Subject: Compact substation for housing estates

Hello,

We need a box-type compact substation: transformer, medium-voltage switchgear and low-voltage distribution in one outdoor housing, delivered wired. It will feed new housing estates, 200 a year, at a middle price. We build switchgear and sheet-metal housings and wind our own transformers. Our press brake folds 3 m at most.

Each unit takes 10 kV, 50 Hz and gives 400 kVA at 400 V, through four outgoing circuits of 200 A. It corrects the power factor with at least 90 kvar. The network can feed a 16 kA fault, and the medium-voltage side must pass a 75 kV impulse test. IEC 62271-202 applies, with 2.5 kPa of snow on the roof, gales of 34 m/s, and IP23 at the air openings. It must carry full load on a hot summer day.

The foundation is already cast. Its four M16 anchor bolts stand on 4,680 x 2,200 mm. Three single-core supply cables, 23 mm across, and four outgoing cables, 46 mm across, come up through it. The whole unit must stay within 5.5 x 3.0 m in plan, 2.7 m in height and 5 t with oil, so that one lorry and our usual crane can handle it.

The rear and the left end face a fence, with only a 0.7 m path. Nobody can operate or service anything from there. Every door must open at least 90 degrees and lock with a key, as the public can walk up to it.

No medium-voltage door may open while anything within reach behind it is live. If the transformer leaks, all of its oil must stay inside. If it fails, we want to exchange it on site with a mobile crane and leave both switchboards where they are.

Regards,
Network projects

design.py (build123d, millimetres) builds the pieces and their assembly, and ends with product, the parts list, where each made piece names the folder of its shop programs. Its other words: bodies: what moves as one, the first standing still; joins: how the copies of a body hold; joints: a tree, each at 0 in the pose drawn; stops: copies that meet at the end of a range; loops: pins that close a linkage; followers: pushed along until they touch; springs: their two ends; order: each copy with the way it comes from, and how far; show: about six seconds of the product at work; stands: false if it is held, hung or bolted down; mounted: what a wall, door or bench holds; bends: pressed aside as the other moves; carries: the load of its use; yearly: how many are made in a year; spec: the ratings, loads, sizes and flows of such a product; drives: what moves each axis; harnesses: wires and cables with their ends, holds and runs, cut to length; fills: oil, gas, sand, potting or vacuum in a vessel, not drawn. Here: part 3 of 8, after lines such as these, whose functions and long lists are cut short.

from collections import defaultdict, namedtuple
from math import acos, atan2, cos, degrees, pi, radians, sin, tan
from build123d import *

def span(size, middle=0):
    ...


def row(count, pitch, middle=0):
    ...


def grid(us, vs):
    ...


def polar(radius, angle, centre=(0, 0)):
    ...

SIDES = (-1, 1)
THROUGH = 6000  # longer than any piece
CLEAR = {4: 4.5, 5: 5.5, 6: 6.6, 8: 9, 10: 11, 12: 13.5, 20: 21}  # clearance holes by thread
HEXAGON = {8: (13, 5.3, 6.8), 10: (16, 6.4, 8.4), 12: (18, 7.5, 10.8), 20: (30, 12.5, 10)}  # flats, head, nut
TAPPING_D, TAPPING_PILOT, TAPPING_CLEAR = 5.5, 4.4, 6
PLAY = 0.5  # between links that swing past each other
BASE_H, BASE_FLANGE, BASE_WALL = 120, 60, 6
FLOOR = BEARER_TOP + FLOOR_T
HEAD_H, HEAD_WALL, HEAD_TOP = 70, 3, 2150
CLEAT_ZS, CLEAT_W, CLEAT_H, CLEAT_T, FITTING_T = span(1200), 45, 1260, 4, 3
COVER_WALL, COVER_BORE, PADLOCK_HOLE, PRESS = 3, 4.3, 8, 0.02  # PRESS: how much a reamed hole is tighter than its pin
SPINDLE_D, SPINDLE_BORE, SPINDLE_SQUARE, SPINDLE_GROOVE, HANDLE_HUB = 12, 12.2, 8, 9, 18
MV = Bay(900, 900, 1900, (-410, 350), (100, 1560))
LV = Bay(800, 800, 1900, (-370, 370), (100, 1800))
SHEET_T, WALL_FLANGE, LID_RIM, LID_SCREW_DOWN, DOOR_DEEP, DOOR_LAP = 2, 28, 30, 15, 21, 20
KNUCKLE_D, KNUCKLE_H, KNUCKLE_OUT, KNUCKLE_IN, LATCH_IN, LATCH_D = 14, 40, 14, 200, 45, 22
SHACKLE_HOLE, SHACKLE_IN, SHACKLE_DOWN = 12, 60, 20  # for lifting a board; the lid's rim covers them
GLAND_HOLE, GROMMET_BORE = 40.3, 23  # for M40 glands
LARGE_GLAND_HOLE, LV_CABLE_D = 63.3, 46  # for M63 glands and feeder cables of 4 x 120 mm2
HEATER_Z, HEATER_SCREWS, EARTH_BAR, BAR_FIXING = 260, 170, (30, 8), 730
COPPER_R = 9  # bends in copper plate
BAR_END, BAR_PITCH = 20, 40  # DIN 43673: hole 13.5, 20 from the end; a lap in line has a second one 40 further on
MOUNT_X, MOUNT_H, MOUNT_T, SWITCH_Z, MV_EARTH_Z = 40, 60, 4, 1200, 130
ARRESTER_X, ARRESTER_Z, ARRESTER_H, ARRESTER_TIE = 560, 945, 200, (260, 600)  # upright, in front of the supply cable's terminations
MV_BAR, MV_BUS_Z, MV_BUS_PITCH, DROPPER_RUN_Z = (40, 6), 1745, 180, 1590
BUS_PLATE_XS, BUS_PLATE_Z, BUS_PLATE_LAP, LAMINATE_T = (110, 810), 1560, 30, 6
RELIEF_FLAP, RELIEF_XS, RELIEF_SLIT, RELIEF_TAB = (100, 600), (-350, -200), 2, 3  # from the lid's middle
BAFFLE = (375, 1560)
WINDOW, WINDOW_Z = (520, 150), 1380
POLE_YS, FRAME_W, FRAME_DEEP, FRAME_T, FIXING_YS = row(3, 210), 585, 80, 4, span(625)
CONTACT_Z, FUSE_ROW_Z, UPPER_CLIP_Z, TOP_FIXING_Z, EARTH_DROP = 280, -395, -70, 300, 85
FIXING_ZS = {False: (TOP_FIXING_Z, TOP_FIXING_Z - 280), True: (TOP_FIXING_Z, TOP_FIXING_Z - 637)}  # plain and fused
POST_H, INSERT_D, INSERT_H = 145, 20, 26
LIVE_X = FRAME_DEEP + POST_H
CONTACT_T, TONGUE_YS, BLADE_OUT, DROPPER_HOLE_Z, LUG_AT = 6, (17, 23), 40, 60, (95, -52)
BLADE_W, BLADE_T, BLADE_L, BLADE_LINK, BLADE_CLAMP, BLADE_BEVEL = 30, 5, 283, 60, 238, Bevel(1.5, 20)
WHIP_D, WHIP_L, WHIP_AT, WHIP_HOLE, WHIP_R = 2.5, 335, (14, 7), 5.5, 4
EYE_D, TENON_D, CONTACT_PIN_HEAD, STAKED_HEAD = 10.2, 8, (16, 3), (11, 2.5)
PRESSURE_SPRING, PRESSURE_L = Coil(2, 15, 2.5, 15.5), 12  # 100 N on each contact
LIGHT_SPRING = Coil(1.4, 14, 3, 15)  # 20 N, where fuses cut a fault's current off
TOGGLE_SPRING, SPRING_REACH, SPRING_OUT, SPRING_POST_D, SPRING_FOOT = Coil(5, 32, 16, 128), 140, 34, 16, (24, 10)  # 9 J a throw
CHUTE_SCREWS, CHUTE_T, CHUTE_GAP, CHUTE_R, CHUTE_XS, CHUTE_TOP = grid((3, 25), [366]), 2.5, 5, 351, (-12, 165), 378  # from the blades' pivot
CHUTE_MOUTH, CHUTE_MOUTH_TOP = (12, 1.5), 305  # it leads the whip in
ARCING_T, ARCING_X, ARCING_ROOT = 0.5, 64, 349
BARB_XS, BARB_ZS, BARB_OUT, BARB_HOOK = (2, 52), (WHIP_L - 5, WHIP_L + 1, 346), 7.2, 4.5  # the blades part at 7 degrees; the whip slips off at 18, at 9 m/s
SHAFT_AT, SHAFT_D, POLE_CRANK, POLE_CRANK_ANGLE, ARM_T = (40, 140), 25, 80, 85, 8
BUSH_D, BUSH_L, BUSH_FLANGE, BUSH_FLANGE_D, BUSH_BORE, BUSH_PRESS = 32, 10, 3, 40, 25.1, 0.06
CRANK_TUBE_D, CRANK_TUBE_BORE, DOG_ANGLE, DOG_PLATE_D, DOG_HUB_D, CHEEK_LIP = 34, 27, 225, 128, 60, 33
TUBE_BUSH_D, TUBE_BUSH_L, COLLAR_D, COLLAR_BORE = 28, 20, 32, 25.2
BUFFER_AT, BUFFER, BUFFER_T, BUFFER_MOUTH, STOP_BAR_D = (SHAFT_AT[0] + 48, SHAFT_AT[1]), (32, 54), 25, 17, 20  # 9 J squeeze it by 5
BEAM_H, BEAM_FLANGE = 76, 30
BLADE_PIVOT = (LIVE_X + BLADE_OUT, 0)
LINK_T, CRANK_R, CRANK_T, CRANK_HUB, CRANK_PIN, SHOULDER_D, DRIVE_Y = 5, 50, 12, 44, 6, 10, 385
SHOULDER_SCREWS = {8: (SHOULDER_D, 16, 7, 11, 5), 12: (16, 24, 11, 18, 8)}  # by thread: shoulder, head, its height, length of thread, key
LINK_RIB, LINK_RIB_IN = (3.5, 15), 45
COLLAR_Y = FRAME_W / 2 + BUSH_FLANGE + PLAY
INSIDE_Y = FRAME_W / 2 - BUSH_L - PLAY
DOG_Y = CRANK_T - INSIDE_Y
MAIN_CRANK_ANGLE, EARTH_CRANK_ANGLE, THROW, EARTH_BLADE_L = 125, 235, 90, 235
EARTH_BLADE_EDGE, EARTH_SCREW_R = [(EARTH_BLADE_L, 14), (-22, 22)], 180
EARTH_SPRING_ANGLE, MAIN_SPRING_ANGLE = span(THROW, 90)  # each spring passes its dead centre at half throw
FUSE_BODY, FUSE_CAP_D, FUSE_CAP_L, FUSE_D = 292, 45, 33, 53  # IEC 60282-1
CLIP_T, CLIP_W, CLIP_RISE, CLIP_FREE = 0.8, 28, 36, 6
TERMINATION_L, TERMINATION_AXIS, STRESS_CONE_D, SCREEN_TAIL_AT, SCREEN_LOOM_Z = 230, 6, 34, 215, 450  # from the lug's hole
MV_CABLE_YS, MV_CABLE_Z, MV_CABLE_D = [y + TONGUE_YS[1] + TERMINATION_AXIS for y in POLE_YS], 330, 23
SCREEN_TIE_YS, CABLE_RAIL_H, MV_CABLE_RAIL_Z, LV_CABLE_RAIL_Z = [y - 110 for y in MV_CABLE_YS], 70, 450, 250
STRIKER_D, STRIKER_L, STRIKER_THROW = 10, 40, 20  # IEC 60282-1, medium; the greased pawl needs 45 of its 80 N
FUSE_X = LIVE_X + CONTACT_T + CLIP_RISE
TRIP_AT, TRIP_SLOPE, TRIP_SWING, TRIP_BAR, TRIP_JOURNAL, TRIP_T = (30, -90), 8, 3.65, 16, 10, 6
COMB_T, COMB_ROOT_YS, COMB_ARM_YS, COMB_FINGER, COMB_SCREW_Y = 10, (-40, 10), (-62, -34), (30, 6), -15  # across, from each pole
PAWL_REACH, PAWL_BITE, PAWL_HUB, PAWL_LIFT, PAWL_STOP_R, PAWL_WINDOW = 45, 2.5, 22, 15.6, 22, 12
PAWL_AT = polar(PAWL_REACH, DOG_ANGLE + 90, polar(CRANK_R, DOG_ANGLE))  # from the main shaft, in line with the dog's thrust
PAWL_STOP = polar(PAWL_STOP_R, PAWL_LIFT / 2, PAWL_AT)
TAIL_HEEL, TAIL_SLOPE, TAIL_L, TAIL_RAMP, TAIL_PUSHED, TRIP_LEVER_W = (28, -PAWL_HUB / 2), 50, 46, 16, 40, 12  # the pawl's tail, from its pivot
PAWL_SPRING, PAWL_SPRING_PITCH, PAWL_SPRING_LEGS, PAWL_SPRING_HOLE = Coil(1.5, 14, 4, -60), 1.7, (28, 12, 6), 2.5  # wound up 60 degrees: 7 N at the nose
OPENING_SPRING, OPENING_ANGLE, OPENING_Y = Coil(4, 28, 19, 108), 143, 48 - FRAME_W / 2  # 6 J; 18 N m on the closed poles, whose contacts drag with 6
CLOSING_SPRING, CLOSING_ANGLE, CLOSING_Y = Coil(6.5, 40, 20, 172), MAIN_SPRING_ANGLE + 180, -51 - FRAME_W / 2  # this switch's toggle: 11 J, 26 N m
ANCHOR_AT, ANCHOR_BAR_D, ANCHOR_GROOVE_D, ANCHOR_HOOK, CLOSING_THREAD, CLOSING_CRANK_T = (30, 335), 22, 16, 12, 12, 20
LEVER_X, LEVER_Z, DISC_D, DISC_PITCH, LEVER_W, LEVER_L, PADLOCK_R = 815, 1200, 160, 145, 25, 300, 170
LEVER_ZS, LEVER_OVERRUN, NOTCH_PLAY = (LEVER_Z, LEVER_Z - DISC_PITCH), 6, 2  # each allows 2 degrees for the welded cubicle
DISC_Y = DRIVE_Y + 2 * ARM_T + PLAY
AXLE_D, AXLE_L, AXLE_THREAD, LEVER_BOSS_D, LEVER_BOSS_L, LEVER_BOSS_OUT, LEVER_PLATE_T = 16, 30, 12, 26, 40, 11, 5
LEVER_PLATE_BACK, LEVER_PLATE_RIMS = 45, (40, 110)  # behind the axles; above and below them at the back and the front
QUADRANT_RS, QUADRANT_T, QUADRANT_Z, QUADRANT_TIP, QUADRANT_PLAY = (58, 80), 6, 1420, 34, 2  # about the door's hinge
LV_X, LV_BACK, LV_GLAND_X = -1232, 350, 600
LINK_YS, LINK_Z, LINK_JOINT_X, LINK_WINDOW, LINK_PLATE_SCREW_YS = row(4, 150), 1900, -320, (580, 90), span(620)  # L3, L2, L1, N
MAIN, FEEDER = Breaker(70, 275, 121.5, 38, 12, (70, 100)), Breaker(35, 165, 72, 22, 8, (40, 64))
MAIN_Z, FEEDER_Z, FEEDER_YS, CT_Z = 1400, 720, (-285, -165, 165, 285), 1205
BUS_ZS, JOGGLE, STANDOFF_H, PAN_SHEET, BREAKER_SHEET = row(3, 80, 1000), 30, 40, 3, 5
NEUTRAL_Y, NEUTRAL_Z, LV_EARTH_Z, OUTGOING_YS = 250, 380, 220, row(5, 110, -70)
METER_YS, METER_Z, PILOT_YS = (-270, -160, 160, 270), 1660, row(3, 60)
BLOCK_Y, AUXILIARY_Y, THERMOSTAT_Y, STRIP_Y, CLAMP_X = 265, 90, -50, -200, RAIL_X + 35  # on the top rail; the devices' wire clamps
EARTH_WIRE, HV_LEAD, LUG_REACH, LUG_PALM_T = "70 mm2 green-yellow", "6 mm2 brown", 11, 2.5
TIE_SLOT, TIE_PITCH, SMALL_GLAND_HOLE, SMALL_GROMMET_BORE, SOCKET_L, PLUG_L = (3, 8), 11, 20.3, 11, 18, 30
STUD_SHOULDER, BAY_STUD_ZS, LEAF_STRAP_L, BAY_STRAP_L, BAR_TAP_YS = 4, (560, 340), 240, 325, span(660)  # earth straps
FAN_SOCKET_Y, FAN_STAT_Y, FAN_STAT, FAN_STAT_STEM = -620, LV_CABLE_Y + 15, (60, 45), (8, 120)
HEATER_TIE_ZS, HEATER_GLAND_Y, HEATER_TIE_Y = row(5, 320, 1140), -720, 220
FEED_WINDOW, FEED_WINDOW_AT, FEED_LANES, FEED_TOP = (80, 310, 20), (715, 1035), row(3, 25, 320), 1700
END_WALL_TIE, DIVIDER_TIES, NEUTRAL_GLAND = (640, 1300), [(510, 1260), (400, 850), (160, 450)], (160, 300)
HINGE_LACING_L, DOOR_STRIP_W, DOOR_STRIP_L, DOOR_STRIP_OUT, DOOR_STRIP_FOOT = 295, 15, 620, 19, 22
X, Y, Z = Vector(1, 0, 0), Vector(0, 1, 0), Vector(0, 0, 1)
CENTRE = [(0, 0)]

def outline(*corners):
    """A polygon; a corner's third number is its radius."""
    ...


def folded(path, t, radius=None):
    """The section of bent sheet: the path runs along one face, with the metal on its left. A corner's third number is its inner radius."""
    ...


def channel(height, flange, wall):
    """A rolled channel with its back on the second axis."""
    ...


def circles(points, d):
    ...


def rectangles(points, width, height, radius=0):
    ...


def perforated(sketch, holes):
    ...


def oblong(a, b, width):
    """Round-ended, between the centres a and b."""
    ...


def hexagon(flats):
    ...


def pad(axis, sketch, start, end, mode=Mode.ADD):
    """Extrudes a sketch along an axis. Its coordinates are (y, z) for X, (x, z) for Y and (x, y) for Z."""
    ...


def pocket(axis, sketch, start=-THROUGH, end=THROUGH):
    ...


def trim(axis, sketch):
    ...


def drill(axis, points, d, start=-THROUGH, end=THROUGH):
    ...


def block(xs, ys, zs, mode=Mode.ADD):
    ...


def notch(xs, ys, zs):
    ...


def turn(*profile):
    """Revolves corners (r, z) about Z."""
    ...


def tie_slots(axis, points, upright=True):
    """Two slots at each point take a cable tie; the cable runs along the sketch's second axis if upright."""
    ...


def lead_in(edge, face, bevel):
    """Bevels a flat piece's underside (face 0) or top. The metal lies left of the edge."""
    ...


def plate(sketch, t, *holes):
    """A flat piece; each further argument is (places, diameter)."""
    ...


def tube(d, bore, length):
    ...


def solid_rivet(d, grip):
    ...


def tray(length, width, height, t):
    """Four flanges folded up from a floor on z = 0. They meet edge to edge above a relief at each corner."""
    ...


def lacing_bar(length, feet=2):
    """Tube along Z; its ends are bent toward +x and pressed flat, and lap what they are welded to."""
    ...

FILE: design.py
def back_sheet(bay):
    block((0, SHEET_T), span(2 * bay.width + SHEET_T), (SHEET_T, bay.height - 3))
    drill("X", grid(span(bay.width), [bay.height - LID_SCREW_DOWN]) + grid(span(HEATER_SCREWS, -bay.width / 2), [HEATER_Z]), TAPPING_PILOT)


def make_mv_board_back():
    with BuildPart() as p:
        back_sheet(MV)
        drill("X", [(MV.width / 2 + y, MV_CABLE_Z) for y in MV_CABLE_YS], GLAND_HOLE)
        drill("X", [(HEATER_GLAND_Y, HEATER_Z)], SMALL_GLAND_HOLE)
        tie_slots("X", [(MV.width / 2 + y, SCREEN_LOOM_Z) for y in SCREEN_TIE_YS], upright=False)
    return p.part


def make_lv_board_back():
    with BuildPart() as p:
        back_sheet(LV)
        tie_slots("X", [(HEATER_TIE_Y - LV.width / 2, HEATER_Z)], upright=False)
    return p.part


def board_wall(bay, hand=1, opening=None):
    """A side wall with its flanges toward +y, or toward -y for hand -1."""
    a, b, face = SHEET_T, bay.depth - SHEET_T, -hand * SHEET_T / 2
    with BuildPart() as p:
        pad("Z", folded([(a, hand * WALL_FLANGE), (a, face), (b, face), (b, hand * WALL_FLANGE)][::hand], SHEET_T), SHEET_T, bay.height)
        drill("Y", grid((SHACKLE_IN, bay.depth - SHACKLE_IN), [bay.height - SHACKLE_DOWN]), SHACKLE_HOLE)
        if opening:
            pocket("Y", opening)
    return p.part


def make_mv_end_wall():
    return board_wall(MV)


def make_lv_end_wall():
    with BuildPart() as p:
        add(board_wall(LV))
        tie_slots("Y", [END_WALL_TIE])
    return p.part


def make_lv_divider():
    with BuildPart() as p:
        add(board_wall(LV, opening=rectangles([FEED_WINDOW_AT], *FEED_WINDOW)))
        tie_slots("Y", DIVIDER_TIES)
        drill("Y", [NEUTRAL_GLAND], SMALL_GLAND_HOLE)
    return p.part


def make_edge_strip():
    def grown(by):
        return rectangles(CENTRE, FEED_WINDOW[0] + 2 * by, FEED_WINDOW[1] + 2 * by, FEED_WINDOW[2] + by)

    with BuildPart() as p:
        pad("Y", grown(6), *span(SHEET_T + 4))
        notch(span(THROUGH), span(SHEET_T), span(THROUGH))
        pad("Y", grown(0), *span(SHEET_T))
        pocket("Y", grown(-2))
    return p.part


def make_feed_tie_plate():
    """It is welded on by its foot. A tie through two neighbouring slots holds each cable."""
    slots, wall = row(4, FEED_LANES[1] - FEED_LANES[0], FEED_LANES[1]), (LV.width - SHEET_T) / 2
    with BuildPart() as p:
        pad("Z", folded([(0, slots[0] - 15), (0, wall), (-25, wall)], FITTING_T), *span(40))
        pocket("X", rectangles(grid(slots, [0]), 12, 8, 2))
    return p.part


def make_bay_lacing_bar():
    return lacing_bar(LV.width - SHEET_T)


def make_hinge_lacing_bar():
    return lacing_bar(HINGE_LACING_L, feet=1)


def make_door_lacing_strip():
    a, b = span(DOOR_STRIP_L)
    hat = [(a - DOOR_STRIP_FOOT, 0), (a, 0), (a, DOOR_STRIP_OUT), (b, DOOR_STRIP_OUT), (b, 0), (b + DOOR_STRIP_FOOT, 0)]
    with BuildPart() as p:
        pad("X", folded(hat, SHEET_T), *span(DOOR_STRIP_W))
    return p.part


def make_lv_link_wall():
    return board_wall(LV, -1, rectangles([(LV_BACK, LINK_Z - FLOOR)], *LINK_WINDOW, 10))


def bus_plate_screws():
    return grid((BUS_PLATE_XS[0] + 15, BUS_PLATE_XS[1] - 15), [BUS_PLATE_Z + 15])


def quadrant_slot(hinge, away):
    """Where the feeder door's quadrant passes a sheet that lies so far from the hinge."""
    near, far = (hinge - (r ** 2 - away ** 2) ** 0.5 for r in QUADRANT_RS)
    return rectangles([((near + far) / 2, QUADRANT_Z + QUADRANT_T / 2)], near - far + 3 * QUADRANT_PLAY, QUADRANT_T + 2 * QUADRANT_PLAY, 1)


def feeder_hinge():
    return hinge_places(MV)[0].position + Y * MV.width / 2


def make_mv_divider():
    with BuildPart() as p:
        add(board_wall(MV))
        notch((BUS_PLATE_XS[0] + BUS_PLATE_LAP, BUS_PLATE_XS[1] - BUS_PLATE_LAP), span(SHEET_T), (BUS_PLATE_Z + BUS_PLATE_LAP, MV.height))
        drill("Y", bus_plate_screws(), TAPPING_PILOT)
        tie_slots("Y", [ARRESTER_TIE])
        pocket("Y", quadrant_slot(feeder_hinge().X, feeder_hinge().Y))
    return p.part


def front_sheet(bay):
    block((bay.depth - SHEET_T, bay.depth), span(2 * bay.width), (SHEET_T, bay.height - 3))
    (left, right), (low, high) = bay.door_ys, bay.door_zs
    for y in span(bay.width):
        notch((0, bay.depth), (y + left + DOOR_LAP, y + right - DOOR_LAP), (low + DOOR_LAP, high - DOOR_LAP))
    drill("X", grid(span(bay.width), [bay.height - LID_SCREW_DOWN]), TAPPING_PILOT)


def make_lv_front():
    with BuildPart() as p:
        front_sheet(LV)
    return p.part


def lever_edge(x):
    """How far above or below its pivot a lever's outer edge passes x, at the end of its throw."""
    return (x - LEVER_X) * tan(radians(THROW / 2)) + LEVER_W / 2 / cos(radians(THROW / 2))


def make_mv_front():
    with BuildPart() as p:
        front_sheet(MV)
        pocket("X", quadrant_slot(feeder_hinge().Y, KNUCKLE_OUT + SHEET_T / 2))
        for side, z, spare in zip(SIDES, LEVER_ZS, (LEVER_OVERRUN, 0.1)):  # the slots' ends stop the earthing levers
            pocket("X", rectangles(grid(span(MV.width, DISC_Y - ARM_T / 2 - side * ARM_T), [z]), ARM_T + 2, 2 * (lever_edge(MV.depth) + spare)))
    return p.part


def board_lid(bay, glands=()):
    with BuildPart() as p:
        tray(bay.depth + 2 * SHEET_T, 2 * bay.width + 5 * SHEET_T, LID_RIM, SHEET_T)
        drill("X", grid(span(bay.width), [SHEET_T + LID_SCREW_DOWN]), TAPPING_CLEAR)
        if glands:
            drill("Z", glands, GLAND_HOLE)
    return p.part


def relief_flaps(middle):
    """An arc's gas tears the tab of each slit flap, and bends it up toward the back, away from the operator."""
    deep, wide = RELIEF_FLAP
    for (x, y), side in grid(grid([middle + at for at in RELIEF_XS], span(MV.width)), SIDES):
        edge = y + side * wide / 2
        notch((x, x + RELIEF_SLIT), (y + side * RELIEF_TAB / 2, edge), (0, SHEET_T))
        notch((x, x + deep), (edge - side * RELIEF_SLIT, edge), (0, SHEET_T))


def make_mv_lid():
    with BuildPart() as p:
        add(board_lid(MV))
        relief_flaps(0)
    return p.part


def make_arc_baffle():
    """It stands on the lid round the flaps, and shuts the gap under the ceiling toward the aisle."""
    deep, (a, b) = BAFFLE[0], span(BAFFLE[1])
    with BuildPart() as p:
        pad("Z", folded([(5, a), (deep, a), (deep, b), (5, b)], SHEET_T), 0, HEAD_TOP - 1 - FLOOR - MV.height - SHEET_T)
    return p.part


def make_lv_lid():
    return board_lid(LV, [(CLAMP_X - LV.depth / 2, LV.width / 2 - STRIP_Y)])


def latch_at(bay):
    return bay.door_ys[1] - LATCH_IN, sum(bay.door_zs) / 2


def bay_door(bay, *cutouts):
    """It lies on its face. Cut-outs are sketches in the bay's (y, z)."""
    (y0, y1), (z0, z1) = bay.door_ys, bay.door_zs
    to_door = Plane((-(z0 + z1) / 2, -(y0 + y1) / 2, 0), x_dir=Y, z_dir=-Z)
    with BuildPart() as p:
        tray(z1 - z0, y1 - y0, DOOR_DEEP, SHEET_T)
        for cutout in (circles([latch_at(bay)], LATCH_D), *cutouts):
            pocket("Z", to_door * cutout)
    return p.part


def make_mv_bay_door():
    return bay_door(MV, rectangles([(0, WINDOW_Z)], *WINDOW, 10))


def make_capacitor_bay_door():
    return bay_door(LV, rectangles([(0, METER_Z)], 138, 138), rectangles(grid(row(4, 130), row(8, 20, 300)), 110, 8))  # IEC 61554 cut-out 138


def make_breaker_bay_door():
    noses = [rectangles(at, size.nose[0] + 6, size.nose[1] + 4) for size, at in ((MAIN, [(0, MAIN_Z)]), (FEEDER, grid(FEEDER_YS, [FEEDER_Z])))]
    return bay_door(LV, *noses, rectangles(grid(METER_YS, [METER_Z]), 92, 92), circles(grid(PILOT_YS, [METER_Z]), 22.3))  # IEC 61554 cut-outs 92


def window_pane():
    return rectangles(CENTRE, WINDOW[1] + 40, WINDOW[0] + 40, 10)


def make_inspection_window():
    return plate(window_pane(), 5)


def knuckle(fixed):
    with BuildPart() as p:
        pad("Z", circles(CENTRE, KNUCKLE_D), 0, -KNUCKLE_H if fixed else KNUCKLE_H)
        if fixed:
            block((-KNUCKLE_OUT, 0), span(6), (-KNUCKLE_H, 0))
            pad("Z", circles(CENTRE, 8), 0, 22)
        else:
            block(span(6), (0, KNUCKLE_D / 2 + 1), (0, KNUCKLE_H))
            drill("Z", CENTRE, 8.2, 0, 25)
    return p.part


def make_bay_hinge_foot():
    return knuckle(fixed=True)


def make_bay_hinge_cap():
    return knuckle(fixed=False)


def make_latch_housing():
    with BuildPart() as p:
        turn((6.1, -16), (LATCH_D / 2, -16), (LATCH_D / 2, 0), (14, 0), (13, 4), (6.1, 4))
    return p.part


def make_latch_knob():
    seat = -DOOR_DEEP - SHEET_T - 0.2
    with BuildPart() as p:
        turn((0, seat), (6, seat), (6, 4), (11, 4), (11, 9), (0, 9))
        pad("Z", oblong((-18, 0), (18, 0), 8), 8, 26)
        pad("Z", rectangles(CENTRE, SPINDLE_SQUARE, SPINDLE_SQUARE), -26, seat)
        drill("Z", CENTRE, 5, -26, -14)
    return p.part


def make_latch_tongue():
    with BuildPart() as p:
        pad("Z", oblong((0, 0), (0, LATCH_IN - 15), 20), 0, FITTING_T)
        pocket("Z", rectangles(CENTRE, SPINDLE_SQUARE + 0.2, SPINDLE_SQUARE + 0.2))
    return p.part


def grommet(hole, bore):
    r = hole / 2
    with BuildPart() as p:
        turn((bore / 2, -SHEET_T - 3), (r, -SHEET_T - 3), (r + 1.5, -SHEET_T), (r, -SHEET_T), (r, 0), (r + 4, 0), (r + 3, 4), (bore / 2, 4))
    return p.part

def make_grommet():
    return grommet(GLAND_HOLE, GROMMET_BORE)


def make_large_grommet():
    return grommet(LARGE_GLAND_HOLE, LV_CABLE_D)


def make_fan_socket():
    with BuildPart() as p:
        turn((0, -SOCKET_L), (10, -SOCKET_L), (10, 0), (8, 0), (8, SOCKET_L), (0, SOCKET_L))
        pad("Z", hexagon(24), 0, 5)
    return p.part


def make_fan_thermostat():
    """It is set from the LV room; its stem feels the air under the transformer room's ceiling."""
    (side, high), (d, reach) = FAN_STAT, FAN_STAT_STEM
    with BuildPart() as p:
        pad("Z", rectangles(CENTRE, side, side, 6), 0, high)
        turn((0, -reach), (d / 2, -reach, 2), (d / 2, -12), (10, -12), (10, 0), (0, 0))
    return p.part


def make_small_grommet():
    return grommet(SMALL_GLAND_HOLE, SMALL_GROMMET_BORE)


def make_heater():
    with BuildPart() as p:
        block((0, 4), span(HEATER_SCREWS + 20), span(70))
        pad("X", rectangles(grid([0], row(6, 13)), HEATER_SCREWS - 30, 3), 4, 40)
        pad("X", rectangles(grid(span(HEATER_SCREWS - 45), [0]), 15, 36), 4, 34)
        drill("X", grid(span(HEATER_SCREWS), [0]), TAPPING_CLEAR)
    return p.part


def cross_rail(bay, height, t, *tapped, deep=30):
    """A pan from wall to wall with its face on x = 0, welded by its end flanges; each further argument is (places, diameter)."""
    length = bay.width - SHEET_T
    with BuildPart() as p:
        for axis, across, along in (("Y", height, length), ("Z", length, height)):
            a, b = span(across)
            pad(axis, folded([(-deep, a), (0, a), (0, b), (-deep, b)], t), *span(along - 4 * t - 1))
        for places, d in tapped:
            drill("X", places, d)
    return p.part


def flat_bar(section, length, *holes):
    """Along Y, lying against x = 0; each further argument is (places along it, diameter)."""
    with BuildPart() as p:
        block((0, section[1]), span(length), span(section[0]))
        for ys, d in holes:
            drill("X", grid(ys, [0]), d)
    return p.part


def make_earth_bar():
    return flat_bar(EARTH_BAR, BAR_FIXING + 2 * BAR_END, (span(BAR_FIXING), CLEAR[8]), (OUTGOING_YS, CLEAR[12]), (BAR_TAP_YS, 8))


# ---------------------------------------------------------------- load switches


def make_mounting_rail():
    """Rolled channel U 60, DIN 1026."""
    with BuildPart() as p:
        pad("Y", Rot(0, 0, 180) * channel(MOUNT_H, MOUNT_H / 2, BASE_WALL), *span(MV.width - SHEET_T))
        drill("X", grid([*FIXING_YS, *POLE_YS], [0]), 10)
        drill("X", grid(span(BAR_FIXING), [0]), 8)
        drill("X", grid(OUTGOING_YS, [0]), 12)  # behind the earth bar's holes
    return p.part


def earth_shaft_at(fused):
    return SHAFT_AT[0], (FUSE_ROW_Z if fused else 0) - EARTH_DROP


def spring_anchor(shaft):
    return shaft[0], shaft[1] - SPRING_REACH


def spring_posts(fused):
    return [spring_anchor(shaft) for shaft in (SHAFT_AT, earth_shaft_at(fused))[fused:]]


def cheek(fused, side, bore=BUSH_D):
    """A side of the switch frame, with its outer face on y = 0 and two feet. The shafts go in through slots, which their bushes then shut."""
    earth, t, (ear_x, ear_z) = earth_shaft_at(fused), FRAME_T, BUFFER_AT
    bottom = earth[1] - 45 if side > 0 else spring_anchor(earth)[1] - 35
    with BuildPart() as p:
        block((2.5 * t, FRAME_DEEP), (-t, 0), (bottom, (ANCHOR_AT[1] if fused else TOP_FIXING_Z) + 25))
        pad("Y", outline((FRAME_DEEP, ear_z - 45), (ear_x + 18, ear_z - 15, 12), (ear_x + 18, ear_z + 15, 12), (FRAME_DEEP, ear_z + 45)), -t, 0)
        for z in FIXING_ZS[fused]:
            pad("Z", folded([(0, 36), (0, -t), (3 * t, -t)], t), *span(50, z))
        drill("X", grid([FIXING_YS[1] - FRAME_W / 2], FIXING_ZS[fused]), CLEAR[10])
        drill("Y", [SHAFT_AT, earth], bore)
        for x, z in (SHAFT_AT, earth):
            notch((0, x), (-t, 0), span(SHAFT_D + PLAY, z))
        drill("Y", [BUFFER_AT], STOP_BAR_D + 0.2)
        if fused:
            drill("Y", [TRIP_AT], TRIP_JOURNAL + 0.3)
            drill("Y", [ANCHOR_AT], ANCHOR_BAR_D + 0.2)
        if side < 0:
            pad("Z", folded([(FRAME_DEEP + 2.5 * t, -CHEEK_LIP), (FRAME_DEEP + 2.5 * t, 0), (FRAME_DEEP - t, 0)], t), bottom, earth[1] + EARTH_DROP)
            drill("Y", spring_posts(fused), TENON_D + 0.2)
            mirror(about=Plane.XZ, mode=Mode.REPLACE)
    return p.part


def make_short_left_cheek():
    return cheek(False, -1)


def make_short_right_cheek():
    return cheek(False, 1)


def make_long_left_cheek():
    return cheek(True, -1)


def make_long_right_cheek():
    return cheek(True, 1)


def make_insulator_beam():
    low, high = span(BEAM_H)
    with BuildPart() as p:
        pad("Y", folded([(-BEAM_FLANGE, low), (0, low), (0, high), (-BEAM_FLANGE, high)], FRAME_T), *span(FRAME_W - 2 * FRAME_T))
        drill("X", grid(POLE_YS, [0]), CLEAR[10])
    return p.part


def make_stop_bar():
    return plate(circles(CENTRE, STOP_BAR_D), FRAME_W)


def make_buffer():
    with BuildPart() as p:
        pad("Z", rectangles(CENTRE, *BUFFER, 3), 0, BUFFER_T)
        drill("Z", CENTRE, STOP_BAR_D + 0.1)
        notch((-BUFFER[0], 0), span(BUFFER_MOUTH), (0, BUFFER_T))
    return p.part


def make_post_insulator():
    core, rib, foot = 24, 38, 31
    ribs = [corner for z in row(5, 20, POST_H / 2) for corner in ((core, z - 5.5, 3), (rib, z - 2.5, 2), (rib, z + 2.5, 2), (core, z + 5.5, 3))]
    with BuildPart() as p:
        turn((0, 0), (foot, 0), (foot, 14, 2), (core, 18, 3), *ribs, (core, POST_H - 18, 3), (foot, POST_H - 14, 2), (foot, POST_H), (0, POST_H))
        drill("Z", CENTRE, INSERT_D, 0, INSERT_H)
        drill("Z", CENTRE, INSERT_D, POST_H - INSERT_H, POST_H)
    return p.part


def make_insulator_insert():
    return tube(INSERT_D, 10, INSERT_H)  # knurled, tapped M10


def cross_hole(z, angle, length):
    """For a pin through a shaft or hub on Z, square to the crank at that angle."""
    with Locations(Pos(0, 0, z) * Rot(0, 0, angle) * Rot(90, 0, 0)):
        Cylinder((CRANK_PIN - PRESS) / 2, length, mode=Mode.SUBTRACT)


def switch_shaft(drive_angle, spring_angle, dog_angle=None):
    length = DRIVE_Y + COLLAR_Y + CRANK_T
    with BuildPart() as p:
        pad("Z", circles(CENTRE, SHAFT_D), 0, length)
        cross_hole(CRANK_T / 2, drive_angle, CRANK_HUB)
        cross_hole(length - CRANK_T / 2, spring_angle, CRANK_HUB)
        if dog_angle:
            cross_hole(DRIVE_Y - DOG_Y + CRANK_T / 2, dog_angle, CRANK_HUB)
    return p.part


def make_main_shaft():
    return switch_shaft(MAIN_CRANK_ANGLE, MAIN_SPRING_ANGLE, DOG_ANGLE)


def make_earthing_shaft():
    return switch_shaft(EARTH_CRANK_ANGLE, EARTH_SPRING_ANGLE)


def crank(radius, t, hub, bore, screw=8):
    pad("Z", circles(CENTRE, hub), 0, t)
    pad("Z", oblong((0, 0), (radius, 0), 3 * screw), 0, t)
    drill("Z", [(radius, 0)], screw)
    drill("Z", CENTRE, bore)


def make_pole_crank():
    with BuildPart() as p:
        crank(POLE_CRANK, ARM_T, CRANK_TUBE_D + 18, CRANK_TUBE_D + 0.2)
    return p.part


def pinned_crank(t, screw):
    with BuildPart() as p:
        crank(CRANK_R, t, CRANK_HUB, SHAFT_D, screw)
        cross_hole(CRANK_T / 2, 0, 2 * CRANK_HUB)
    return p.part


def make_end_crank():
    return pinned_crank(CRANK_T, 8)


def make_closing_crank():
    return pinned_crank(CLOSING_CRANK_T, CLOSING_THREAD)


def crank_tube_length():
    return INSIDE_Y - DOG_Y - PLAY


def make_crank_tube():
    """It runs on a bush at each end, whose seats are reamed after welding, and clears the shaft by 1 between them."""
    length = crank_tube_length()
    with BuildPart() as p:
        add(tube(CRANK_TUBE_D, CRANK_TUBE_BORE, length))
        for start in (0, length - TUBE_BUSH_L):
            drill("Z", CENTRE, TUBE_BUSH_D, start, start + TUBE_BUSH_L)
    return p.part


def make_tube_bush():
    return tube(TUBE_BUSH_D, BUSH_BORE, TUBE_BUSH_L)


def dog_plate(overrun=0):
    """The dog runs free in the slot while the spring is charged, and throws the poles past dead centre. The notch's sides meet the buffer."""
    lost, side = THROW / 2, BUFFER[1] / 2
    shoulder = [polar(side, lost + 90, polar(reach, lost)) for reach in (DOG_PLATE_D, 0)]
    with BuildSketch(mode=Mode.PRIVATE) as slot:
        SlotArc(Edge.make_circle(CRANK_R, start_angle=DOG_ANGLE - lost, end_angle=DOG_ANGLE + overrun), EYE_D)
    pad("Z", circles(CENTRE, DOG_PLATE_D), 0, ARM_T)
    pocket("Z", outline((0, -side), (DOG_PLATE_D, -side), *shoulder))
    pad("Z", circles(CENTRE, DOG_HUB_D), 0, ARM_T)
    pocket("Z", slot.sketch)
    drill("Z", CENTRE, CRANK_TUBE_D + 0.2)


def make_dog_plate():
    with BuildPart() as p:
        dog_plate()
    return p.part


def make_trip_plate():
    """The fused switch's dog plate. Its slot runs on behind the pawl, so that the poles can open while the dog stands still."""
    with BuildPart() as p:
        pad("Z", oblong(PAWL_AT, PAWL_STOP, PAWL_HUB), 0, ARM_T)
        dog_plate(overrun=THROW / 2)
        drill("Z", [PAWL_AT, polar(CRANK_R, OPENING_ANGLE)], 8)
        drill("Z", [PAWL_STOP], CRANK_PIN - PRESS)
    return p.part


def pawl_coil_r():
    return (PAWL_SPRING.outer - PAWL_SPRING.wire) / 2


def make_trip_pawl():
    """The dog closes the switch through its nose. After a trip the hand lever is taken to off, and the dog slips back under it."""
    nose, hub = PAWL_REACH - SHOULDER_D / 2, PAWL_HUB / 2
    x, z = polar(TAIL_L, TAIL_SLOPE, TAIL_HEEL)  # from here a ramp lifts it before the poles close, while a striker is out
    with BuildPart() as p:
        pad("Z", circles(CENTRE, PAWL_HUB), 0, TRIP_T)
        pad("Z", Rot(0, 0, DOG_ANGLE - 90) * outline((0, -PAWL_BITE), (nose, -PAWL_BITE, 1), (nose, 8, 3), (0, hub)), 0, TRIP_T)
        pad("Z", outline((0, -hub), (*TAIL_HEEL, 10), (x, z, 10), (x, z + TAIL_RAMP, 2), (x - 5, z + TAIL_RAMP, 2), (PAWL_STOP_R, hub + 2), (0, 4)), 0, TRIP_T)
        drill("Z", CENTRE, EYE_D)
        drill("Z", [(PAWL_STOP_R, 0)], PAWL_WINDOW)
        drill("Z", [(PAWL_SPRING_LEGS[1], -pawl_coil_r())], PAWL_SPRING_HOLE)
    return p.part


def pawl_spring_lay():
    """Where the leg on the stop pin runs into the coil, how far that is wound (both in degrees), and how far it rises."""
    start = PAWL_LIFT / 2 + degrees(acos((PAWL_SPRING.outer + CRANK_PIN) / 2 / PAWL_STOP_R))
    wound = 360 * PAWL_SPRING.coils + 270 - start
    return start, wound, wound / 360 * PAWL_SPRING_PITCH


def pawl_spring_legs():
    """Each leg's corners, from the coil outward."""
    (start, _, rise), r, (straight, reach, hook) = pawl_spring_lay(), pawl_coil_r(), PAWL_SPRING_LEGS
    root = polar(r, start)
    return [(*root, 0), (*polar(straight, start - 90, root), 0)], [(0, -r, rise), (reach, -r, rise), (reach, -r, rise + hook)]


def make_pawl_spring():
    wire = PAWL_SPRING.wire
    with BuildPart() as p:
        pad("Z", circles(CENTRE, PAWL_SPRING.outer + 0.1), -wire / 2 - 0.05, pawl_spring_lay()[2] + wire / 2 + 0.05)
        drill("Z", CENTRE, PAWL_SPRING.outer - 2 * wire - 0.1)
        for corners in pawl_spring_legs():
            with BuildLine() as leg:
                FilletPolyline(corners, radius=1.5 * wire) if len(corners) > 2 else Line(corners)
            sweep(Plane(corners[0], z_dir=Vector(corners[1]) - Vector(corners[0])) * circles(CENTRE, wire), leg.wire())
    return p.part


def make_pawl_screw():
    return shoulder_screw(16)


def make_trip_bar():
    """Square bar, whose turned ends run in the cheeks."""
    with BuildPart() as p:
        pad("Z", rectangles(CENTRE, TRIP_BAR, TRIP_BAR), *span(FRAME_W - 2 * (FRAME_T + PLAY)))
        pad("Z", circles(CENTRE, TRIP_JOURNAL), *span(FRAME_W + 2 * FRAME_T))
        chamfer([p.edges().sort_by(Axis.Z)[end] for end in (0, -1)], 1)
        drill("Y", [(0, -y - COMB_SCREW_Y) for y in POLE_YS], 5)
    return p.part


def make_trip_comb():
    """It lies on the bar, which runs along Y. An insulating arm passes each fuse's clip and reaches over its striker."""
    back, (near, far) = TRIP_BAR / 2, span(COMB_FINGER[0], round((FUSE_X - TRIP_AT[0]) / cos(radians(TRIP_SLOPE))))
    (root_a, root_b), (arm_a, arm_b), spine, elbow = COMB_ROOT_YS, COMB_ARM_YS, 2 * back, near - 50
    arm = [(spine, root_a, 5), (elbow, arm_a), (far, arm_a, 10), (far, COMB_FINGER[1], 3), (near, COMB_FINGER[1], 3), (near, arm_b, 5), (elbow, arm_b), (spine, root_b, 5)]
    corners = [(x, y + pole, *radius) for pole in POLE_YS for x, y, *radius in arm]
    comb = outline((-back - 4, corners[0][1], 3), *corners, (-back - 4, corners[-1][1], 3))
    return plate(comb, COMB_T, ([(0, y + COMB_SCREW_Y) for y in POLE_YS], CLEAR[5]))


def make_trip_lever():
    """It rests against the insulator beam's edge, and reaches round under the pawl to its tail."""
    half, edge = TRIP_LEVER_W / 2, FRAME_DEEP - BEAM_FLANGE
    pushed = polar(TAIL_PUSHED, TAIL_SLOPE, tuple(Vector(SHAFT_AT) + Vector(PAWL_AT) + Vector(TAIL_HEEL)))
    tip, level = polar(half, TAIL_SLOPE - 90, pushed), BEAM_H / 2 + half + 4
    with BuildPart() as p:
        pad("Z", circles([TRIP_AT], 2 * TRIP_BAR + 4), 0, TRIP_T)
        pad("Z", outline((TRIP_AT[0] + 12, TRIP_AT[1]), (edge, 0), (edge, level - half, 3), (tip[0] + half, level - half, 28), (tip[0] + half, tip[1]),
                         (tip[0] - half, tip[1]), (tip[0] - half, level + half, 16), (edge - 16, level + half, 14), (TRIP_AT[0] - 12, TRIP_AT[1])), 0, TRIP_T)
        pad("Z", circles([tip], TRIP_LEVER_W), 0, TRIP_T)
        pocket("Z", Pos(TRIP_AT) * Rot(0, 0, TRIP_SLOPE) * rectangles(CENTRE, TRIP_BAR + 0.2, TRIP_BAR + 0.2))
    return p.part


def make_shaft_collar():
    return tube(COLLAR_D, COLLAR_BORE, CRANK_T)


def make_crank_pin():
    return plate(circles(CENTRE, CRANK_PIN), 40)


def make_shaft_bush():
    bore, seat, flange = BUSH_BORE / 2, (BUSH_D + BUSH_PRESS) / 2, BUSH_FLANGE_D / 2
    with BuildPart() as p:
        turn((bore, -BUSH_L), (seat - 1, -BUSH_L), (seat, 2 - BUSH_L), (seat, 0), (flange, 0), (flange, BUSH_FLANGE), (bore, BUSH_FLANGE))
    return p.part


def shoulder_screw(length, screw=8, threaded=None):
    """Head and thread as in ISO 7379; its shoulder stands on z = 0."""
    shoulder, head, high, usual, key = SHOULDER_SCREWS[screw]
    threaded = threaded or usual
    with BuildPart() as p:
        turn((0, -threaded), (screw / 2, -threaded), (screw / 2, 0), (shoulder / 2, 0), (shoulder / 2, length), (head / 2, length), (head / 2, length + high), (0, length + high))
        pocket("Z", hexagon(key), length + 3, length + high)
    return p.part


def make_link_screw():
    return shoulder_screw(LINK_T + 2 * PLAY)


def make_rod_screw():
    return shoulder_screw(10)


def make_spring_screw():
    return shoulder_screw(25)


def make_closing_spring_screw():
    return shoulder_screw(35, CLOSING_THREAD)


def make_spring_post():
    """It stands on z = 0; the spring's hook lies in the groove."""
    r, foot, (low, high) = SPRING_POST_D / 2, SPRING_FOOT[0] / 2, span(TOGGLE_SPRING.wire + 1, SPRING_OUT)
    with BuildPart() as p:
        turn((0, -FRAME_T), (TENON_D / 2, -FRAME_T), (TENON_D / 2, 0), (foot, 0), (foot, SPRING_FOOT[1]), (r, SPRING_FOOT[1]),
             (r, low), (SHOULDER_D / 2, low), (SHOULDER_D / 2, high), (r, high), (r, high + 4), (0, high + 4))
    return p.part


def anchor_grooves():
    """For the hooks of the closing and the opening spring."""
    return [span(coil.wire + 1, -y) for coil, y in ((CLOSING_SPRING, CLOSING_Y), (OPENING_SPRING, OPENING_Y))]


def make_anchor_bar():
    with BuildPart() as p:
        pad("Z", circles(CENTRE, ANCHOR_BAR_D), -FRAME_W / 2 - FRAME_T, 10 - CLOSING_Y)
        for groove in anchor_grooves():
            pocket("Z", perforated(circles(CENTRE, 2 * ANCHOR_BAR_D), circles(CENTRE, ANCHOR_GROOVE_D)), *groove)
    return p.part


def spring_ends(anchor, shaft, angle, y=0):
    """A spring hangs between its anchor and the crank's screw."""
    a, b = Vector(anchor), Vector(polar(CRANK_R, angle, shaft))
    hooks = [(b - a).normalized() * (ANCHOR_HOOK if heavy else SPRING_POST_D / 2) for heavy in (anchor == ANCHOR_AT, angle == CLOSING_ANGLE)]
    return [Vector(end.X, y, end.Y) for end in (a + hooks[0], b - hooks[1])]


def coil_spring(coil, length):
    return tube(coil.outer, coil.outer - 2 * coil.wire, length)


def make_toggle_spring():
    a, b = spring_ends(spring_anchor(SHAFT_AT), SHAFT_AT, MAIN_SPRING_ANGLE)
    return coil_spring(TOGGLE_SPRING, (b - a).length)


def make_closing_spring():
    a, b = spring_ends(ANCHOR_AT, SHAFT_AT, CLOSING_ANGLE)
    return coil_spring(CLOSING_SPRING, (b - a).length)


def make_opening_spring():
    a, b = spring_ends(ANCHOR_AT, SHAFT_AT, OPENING_ANGLE)
    return coil_spring(OPENING_SPRING, (b - a).length)


def make_pressure_spring():
    return coil_spring(PRESSURE_SPRING, PRESSURE_L)


def make_light_pressure_spring():
    return coil_spring(LIGHT_SPRING, PRESSURE_L)


def contact_pin(*end):
    """Its shoulder stands on z = 0, on the whip blade; end: the tenon's corners. The other blade floats on its shank."""
    r, (head, high), neck = SHOULDER_D / 2, CONTACT_PIN_HEAD, BLADE_T + CONTACT_T + PRESSURE_L
    with BuildPart() as p:
        turn(*end, (TENON_D / 2, 0), (r, 0), (r, neck), (head / 2, neck), (head / 2, neck + high), (0, neck + high))
    return p.part


def make_contact_pin():
    head, high = STAKED_HEAD
    return contact_pin((0, -BLADE_T - high), (head / 2, -BLADE_T - high), (head / 2, -BLADE_T), (TENON_D / 2, -BLADE_T))


def make_blade_spacer():
    """It keeps the open blades apart."""
    return tube(CONTACT_PIN_HEAD[0], EYE_D, CONTACT_T - PLAY)


def contact(root, tongue, holes=(), tail=None):
    """A copper angle on an insulator's top at x = 0. Its tongue is bent up between the heights root; a flat tail with a hole may run on."""
    w = MV_BAR[0] / 2
    with BuildPart() as p:
        pad("Z", folded([(130, TONGUE_YS[1]), (0, TONGUE_YS[1]), (0, -w)], CONTACT_T, COPPER_R), -120, 120)
        trim("Y", outline((0, root[0]), *tongue, (0, root[1])))
        if holes:
            for places, d in holes:
                drill("Y", places, d)
        if tail:
            z, d = tail
            block((0, CONTACT_T), (-w, 7), (z, sum(root) / 2))
            block((0, CONTACT_T), (-w, w), span(2 * BAR_END - 2, z))
            drill("X", [(0, z)], d, 0, CONTACT_T)
        drill("X", CENTRE, CLEAR[10], 0, CONTACT_T)
    return p.part


def cable_tongue():
    """Takes the earthing blades below and the cable's lug in front."""
    low, (x, z) = -EARTH_DROP - BLADE_W / 2, LUG_AT
    return [(18, low, 6), (55, low, 6), (55, z - 22, 4), (x + BAR_END, z - 22, 10), (x + BAR_END, z + 22, 10)]


def make_fixed_contact():
    taps = [(BLADE_OUT + x, z - CONTACT_Z) for x, z in CHUTE_SCREWS]
    return contact((-25, 34), [(58, -25, 10), (58, 20, 6), (76, 45, 10), (76, 98, 8), (32, 98, 8), (32, 34, 4)], [(taps, 5)], (DROPPER_HOLE_Z, CLEAR[12]))


def make_cable_hinge_contact():
    return contact((-25, 25), [(18, -25, 3), *cable_tongue(), (58, LUG_AT[1] + 22, 4), (58, 25, 12)], [([(BLADE_OUT, 0)], EYE_D), ([LUG_AT], CLEAR[12])])


def make_fuse_hinge_contact():
    return contact((-25, 25), [(58, -25, 12), (58, 25, 12)], [([(BLADE_OUT, 0)], EYE_D)], (UPPER_CLIP_Z, EYE_D))


def make_fuse_terminal():
    root = (LUG_AT[1] - 14, LUG_AT[1] + 22)
    return contact(root, [(18, root[0], 3), *cable_tongue()], [([LUG_AT], CLEAR[12])], (0, CLEAR[10]))


def blade_edge():
    return grid((BLADE_L, -16), [BLADE_W / 2])


def switch_blade(pin_hole, face):
    (tip, _), (heel, _) = blade_edge()
    pad("Z", rectangles([((tip + heel) / 2, 0)], tip - heel, BLADE_W, 10), 0, BLADE_T)
    drill("Z", grid((0, BLADE_CLAMP), [0]), pin_hole)
    drill("Z", [(BLADE_LINK, 0)], EYE_D)
    lead_in(blade_edge(), face, BLADE_BEVEL)


def make_switch_blade():
    with BuildPart() as p:
        switch_blade(EYE_D, BLADE_T)
    return p.part


def make_whip_blade():
    with BuildPart() as p:
        switch_blade(TENON_D, 0)
        drill("Z", [WHIP_AT], WHIP_HOLE)
    return p.part


def make_arcing_whip():
    """It is hooked into its blade and soldered on for 20. Behind it, the head of the upper contact pin pushes it past the barb."""
    hook, y, z = WHIP_AT[0] - (WHIP_HOLE - WHIP_D) / 2, WHIP_AT[1], BLADE_T + WHIP_D / 2
    with BuildPart() as p:
        with BuildLine():
            FilletPolyline((hook, y, 1), (hook, y, z), (WHIP_L, y, z), radius=WHIP_R)
        sweep(Pos(hook, y, 1) * circles(CENTRE, WHIP_D))
    return p.part


def make_arcing_contact():
    """A leaf on the fixed contact's tongue at y = 0. Its barb holds the whip back while the blades open, until that has bent so far that it slips out below."""
    (tip, root), (low, relieved, high), back = BARB_XS, BARB_ZS, CHUTE_XS[0]
    with BuildPart() as p:
        pad("Z", folded([(ARCING_X, 0), (root, 0, 3), (tip, -BARB_OUT, 1), (tip, BARB_HOOK - BARB_OUT)], ARCING_T), low, high)
        pocket("Y", outline((tip + 4, low), (root - 4, relieved), (ARCING_X, relieved), (ARCING_X, low)))
        pad("Y", outline((root + 2, high), (ARCING_X, high), (ARCING_X, CHUTE_TOP, 20), (back, CHUTE_TOP, 5), (back, ARCING_ROOT), (root + 2, ARCING_ROOT)), -ARCING_T, 0)
        drill("Y", CHUTE_SCREWS, CLEAR[5])
    return p.part


def earthing_blade(hole, face):
    """A screw draws each pair to 5.7, so that it grips the tongue with 85 N."""
    (tip, narrow), (heel, wide) = EARTH_BLADE_EDGE
    with BuildPart() as p:
        pad("Z", outline((heel, -wide, 18), (tip, -narrow, 8), (tip, narrow, 8), (heel, wide, 18)), 0, BLADE_T)
        drill("Z", CENTRE, SHAFT_D + 0.1)
        drill("Z", [(EARTH_SCREW_R, 0)], hole)
        lead_in(EARTH_BLADE_EDGE, face, BLADE_BEVEL)
    return p.part


def make_earthing_blade():
    return earthing_blade(CLEAR[5], BLADE_T)


def make_tapped_earthing_blade():
    return earthing_blade(5, 0)


def link(a, b):
    """A flat rod that reaches from a to b."""
    eyes = [(0, 0), ((Vector(b) - Vector(a)).length, 0)]
    return plate(oblong(*eyes, 24), ARM_T, (eyes, EYE_D))


def pole_link_ends():
    return polar(POLE_CRANK, POLE_CRANK_ANGLE, SHAFT_AT), (BLADE_PIVOT[0], BLADE_LINK)


def rod_ends(shaft, lever_z, angle):
    """Crank and disc have equal arms, so that shaft and lever turn alike."""
    return polar(CRANK_R, angle, (MOUNT_X + shaft[0], SWITCH_Z + shaft[1])), polar(CRANK_R, angle, (LEVER_X, lever_z))


def make_insulating_link():
    """Its two trunnions turn in the blades; the ribs keep it from buckling."""
    a, b = pole_link_ends()
    far = ((Vector(b) - Vector(a)).length, 0)
    with BuildPart() as p:
        pad("Z", oblong((0, 0), far, 24), *span(LINK_T))
        extrude(oblong((LINK_RIB_IN, 0), (far[0] - LINK_RIB_IN, 0), LINK_RIB[0]), amount=LINK_RIB[1] / 2, both=True, taper=2)
        pad("Z", circles([far], SHOULDER_D), *span(LINK_T + 2 * BLADE_T))
        drill("Z", [far], 4)
        drill("Z", CENTRE, EYE_D)
    return p.part


def make_switch_rod():
    return link(*rod_ends(SHAFT_AT, LEVER_ZS[0], 0))


def make_short_earthing_rod():
    return link(*rod_ends(earth_shaft_at(False), LEVER_ZS[1], 0))


def make_long_earthing_rod():
    return link(*rod_ends(earth_shaft_at(True), LEVER_ZS[1], 0))


def chute_half(t, face):
    """About the blades' pivot; face: the side toward the gap. The main blades pass under it."""
    (back, front), (run, deep) = CHUTE_XS, CHUTE_MOUTH
    pad("Z", outline((back, 250), (front, 250), (front, 345, 25), (60, CHUTE_TOP, 25), (back, CHUTE_TOP, 5)), 0, t)
    drill("Z", CENTRE, 2 * BLADE_L + 8)
    drill("Z", CHUTE_SCREWS, CLEAR[5])
    pocket("Y", outline((front - run, face), (front, face - deep), (front, face + deep)), 0, CHUTE_MOUTH_TOP)


def make_arc_chute_plate():
    (tip, root), (low, _, high) = BARB_XS, BARB_ZS
    with BuildPart() as p:
        chute_half(CHUTE_T, CHUTE_T)
        pocket("Z", rectangles([((tip + root) / 2, (low + high) / 2)], root - tip + 4, high - low + 4, 2))
    return p.part


def make_arc_chute_shell():
    """The whip draws the arc through the gap, whose walls give off gas. A rib shuts it above and behind."""
    with BuildSketch(mode=Mode.PRIVATE) as gap:
        Circle(CHUTE_R)
        split(bisect_by=Plane.YZ.offset(CHUTE_XS[0] + CHUTE_T))
        add(perforated(circles(CENTRE, 3 * CHUTE_R), circles(CENTRE, 2 * (CHUTE_R + CHUTE_T))))
        add(circles(CHUTE_SCREWS, CLEAR[5] + 2 * CHUTE_T), mode=Mode.SUBTRACT)
    with BuildPart() as p:
        chute_half(CHUTE_T + CHUTE_GAP, CHUTE_GAP)
        pocket("Z", gap.sketch, 0, CHUTE_GAP)
    return p.part


def make_fuse_clip():
    """For IEC 60282-1 caps of 45; its jaws are bent further in than they sit, and press with 25 N."""
    grip, wrap, neck = FUSE_CAP_D / 2 - 0.1, radians(32), 13
    apex = (grip + CLIP_T) / cos(wrap)
    mouth = (apex - 17.5 * sin(wrap), CLIP_RISE + 17.5 * cos(wrap))
    jaw = [(neck, 0, 2), (neck, CLIP_RISE - (apex - neck) / tan(wrap), 2), (apex, CLIP_RISE, grip), (*mouth, 2), (mouth[0] + 5, mouth[1] + 8, 2)]
    with BuildPart() as p:
        pad("Z", folded([(-u, v, r) for u, v, r in jaw[::-1]] + jaw, CLIP_T), *span(CLIP_W))
        drill("Y", CENTRE, EYE_D)
    return p.part


def make_clip_rivet():
    return solid_rivet(10, CONTACT_T + CLIP_T)


def make_mv_fuse():
    top = FUSE_BODY / 2 + FUSE_CAP_L
    with BuildPart() as p:
        pad("Z", circles(CENTRE, FUSE_D), *span(FUSE_BODY))
        pad("Z", circles(CENTRE, FUSE_CAP_D), -top, top)
        drill("Z", CENTRE, STRIKER_D + 0.2, top - STRIKER_L, top)
    return p.part


def make_fuse_striker():
    tip = FUSE_BODY / 2 + FUSE_CAP_L
    with BuildPart() as p:
        turn((0, tip - STRIKER_L), (STRIKER_D / 2, tip - STRIKER_L), (STRIKER_D / 2, tip, 3), (0, tip))
    return p.part


def make_surge_arrester():
    sheds = [corner for z in row(5, 34, 100) for corner in ((24, z - 3), (45, z - 3), (45, z - 1), (24, z + 7))]
    with BuildPart() as p:
        turn((0, -16), (5, -16), (5, 0), (24, 0), *sheds, (24, ARRESTER_H), (5, ARRESTER_H), (5, ARRESTER_H + 25), (0, ARRESTER_H + 25))
        pad("Z", hexagon(HEXAGON[10][0]), ARRESTER_H + 3, ARRESTER_H + 11)
    return p.part


def make_cable_termination():
    """Lug, sheds and stress cone. The palm lies on z = 0, and the cable leaves toward +x."""
    r, cone = MV_CABLE_D / 2, STRESS_CONE_D / 2
    sheds = [corner for at in row(3, 32, 110) for corner in ((at - 8, r), (at, 28), (at + 2, 28), (at + 2, r))]
    with BuildPart() as p:
        revolve(Plane.XY.offset(TERMINATION_AXIS) * outline((22, 0), (22, 5.5), (42, 5.5), (54, r), *sheds, (160, r), (180, cone), (TERMINATION_L, cone, 4), (TERMINATION_L, 0)),
                Axis((0, 0, TERMINATION_AXIS), X))
        pad("Z", outline((-14, -13, 8), (16, -13), (28, -4), (28, 4), (16, 13), (-14, 13, 8)), 0, LUG_PALM_T)
        drill("Z", CENTRE, 13)
    return p.part


def cable_rail(bay, ys, cable):
    """The site's cables are strapped to it, each through two slots."""
    with BuildPart() as p:
        add(cross_rail(bay, CABLE_RAIL_H, PAN_SHEET))
        pocket("X", rectangles([(y + dy, 0) for y, dy in grid(ys, span(cable + 7))], 6, 22, 2))
    return p.part


def make_mv_cable_rail():
    return cable_rail(MV, MV_CABLE_YS, MV_CABLE_D)


def mv_bus_x(phase):
    return MOUNT_X + LIVE_X + CONTACT_T + MV_BAR[1] + phase * MV_BUS_PITCH


def mv_dropper(phase):
    low = SWITCH_Z + CONTACT_Z + DROPPER_HOLE_Z
    run = [(mv_bus_x(0), DROPPER_RUN_Z), (mv_bus_x(phase), DROPPER_RUN_Z)] if phase else []
    with BuildPart() as p:
        pad("Y", folded([(mv_bus_x(0), low - BAR_END), *run, (mv_bus_x(phase), MV_BUS_Z + BAR_END)], MV_BAR[1]), *span(MV_BAR[0]))
        drill("X", [(0, low), (0, MV_BUS_Z)], CLEAR[12])
    return p.part


def make_mv_dropper_l1():
    return mv_dropper(2)


def make_mv_dropper_l2():
    return mv_dropper(1)


def make_mv_dropper_l3():
    return mv_dropper(0)


def make_mv_busbar():
    return flat_bar(MV_BAR, MV.width + 2 * BAR_END, (span(MV.width), CLEAR[12]))


def make_busbar_barrier():
    with BuildPart() as p:
        block(BUS_PLATE_XS, (-LAMINATE_T, 0), (BUS_PLATE_Z, MV.height - 1))
        pocket("Y", rectangles([(mv_bus_x(k) + MV_BAR[1] / 2, MV_BUS_Z) for k in range(3)], MV_BAR[1] + 0.6, MV_BAR[0] + 5, 2))
        drill("Y", bus_plate_screws(), TAPPING_CLEAR)
    return p.part

def make_lever_plate():
    """It boxes in the corner between the cubicle's front and its side wall, which takes the rods' thrust."""
    t, back, front = LEVER_PLATE_T, -LEVER_PLATE_BACK, MV.depth - SHEET_T - LEVER_X
    wall = DISC_Y + LEVER_BOSS_OUT + t - (MV.width - SHEET_T) / 2
    top = [*grid((back, back / 2), LEVER_PLATE_RIMS[:1]), (front, LEVER_PLATE_RIMS[1])]
    with BuildPart() as p:
        pad("Y", folded([(front, t), (back, t), (back, wall)], t), *span(MV.width))
        trim("Z", outline(*[(x, -DISC_PITCH - y) for x, y in top], *top[::-1]))
        drill("Z", grid([0], (0, -DISC_PITCH)), LEVER_BOSS_D + 0.2)
    return p.part
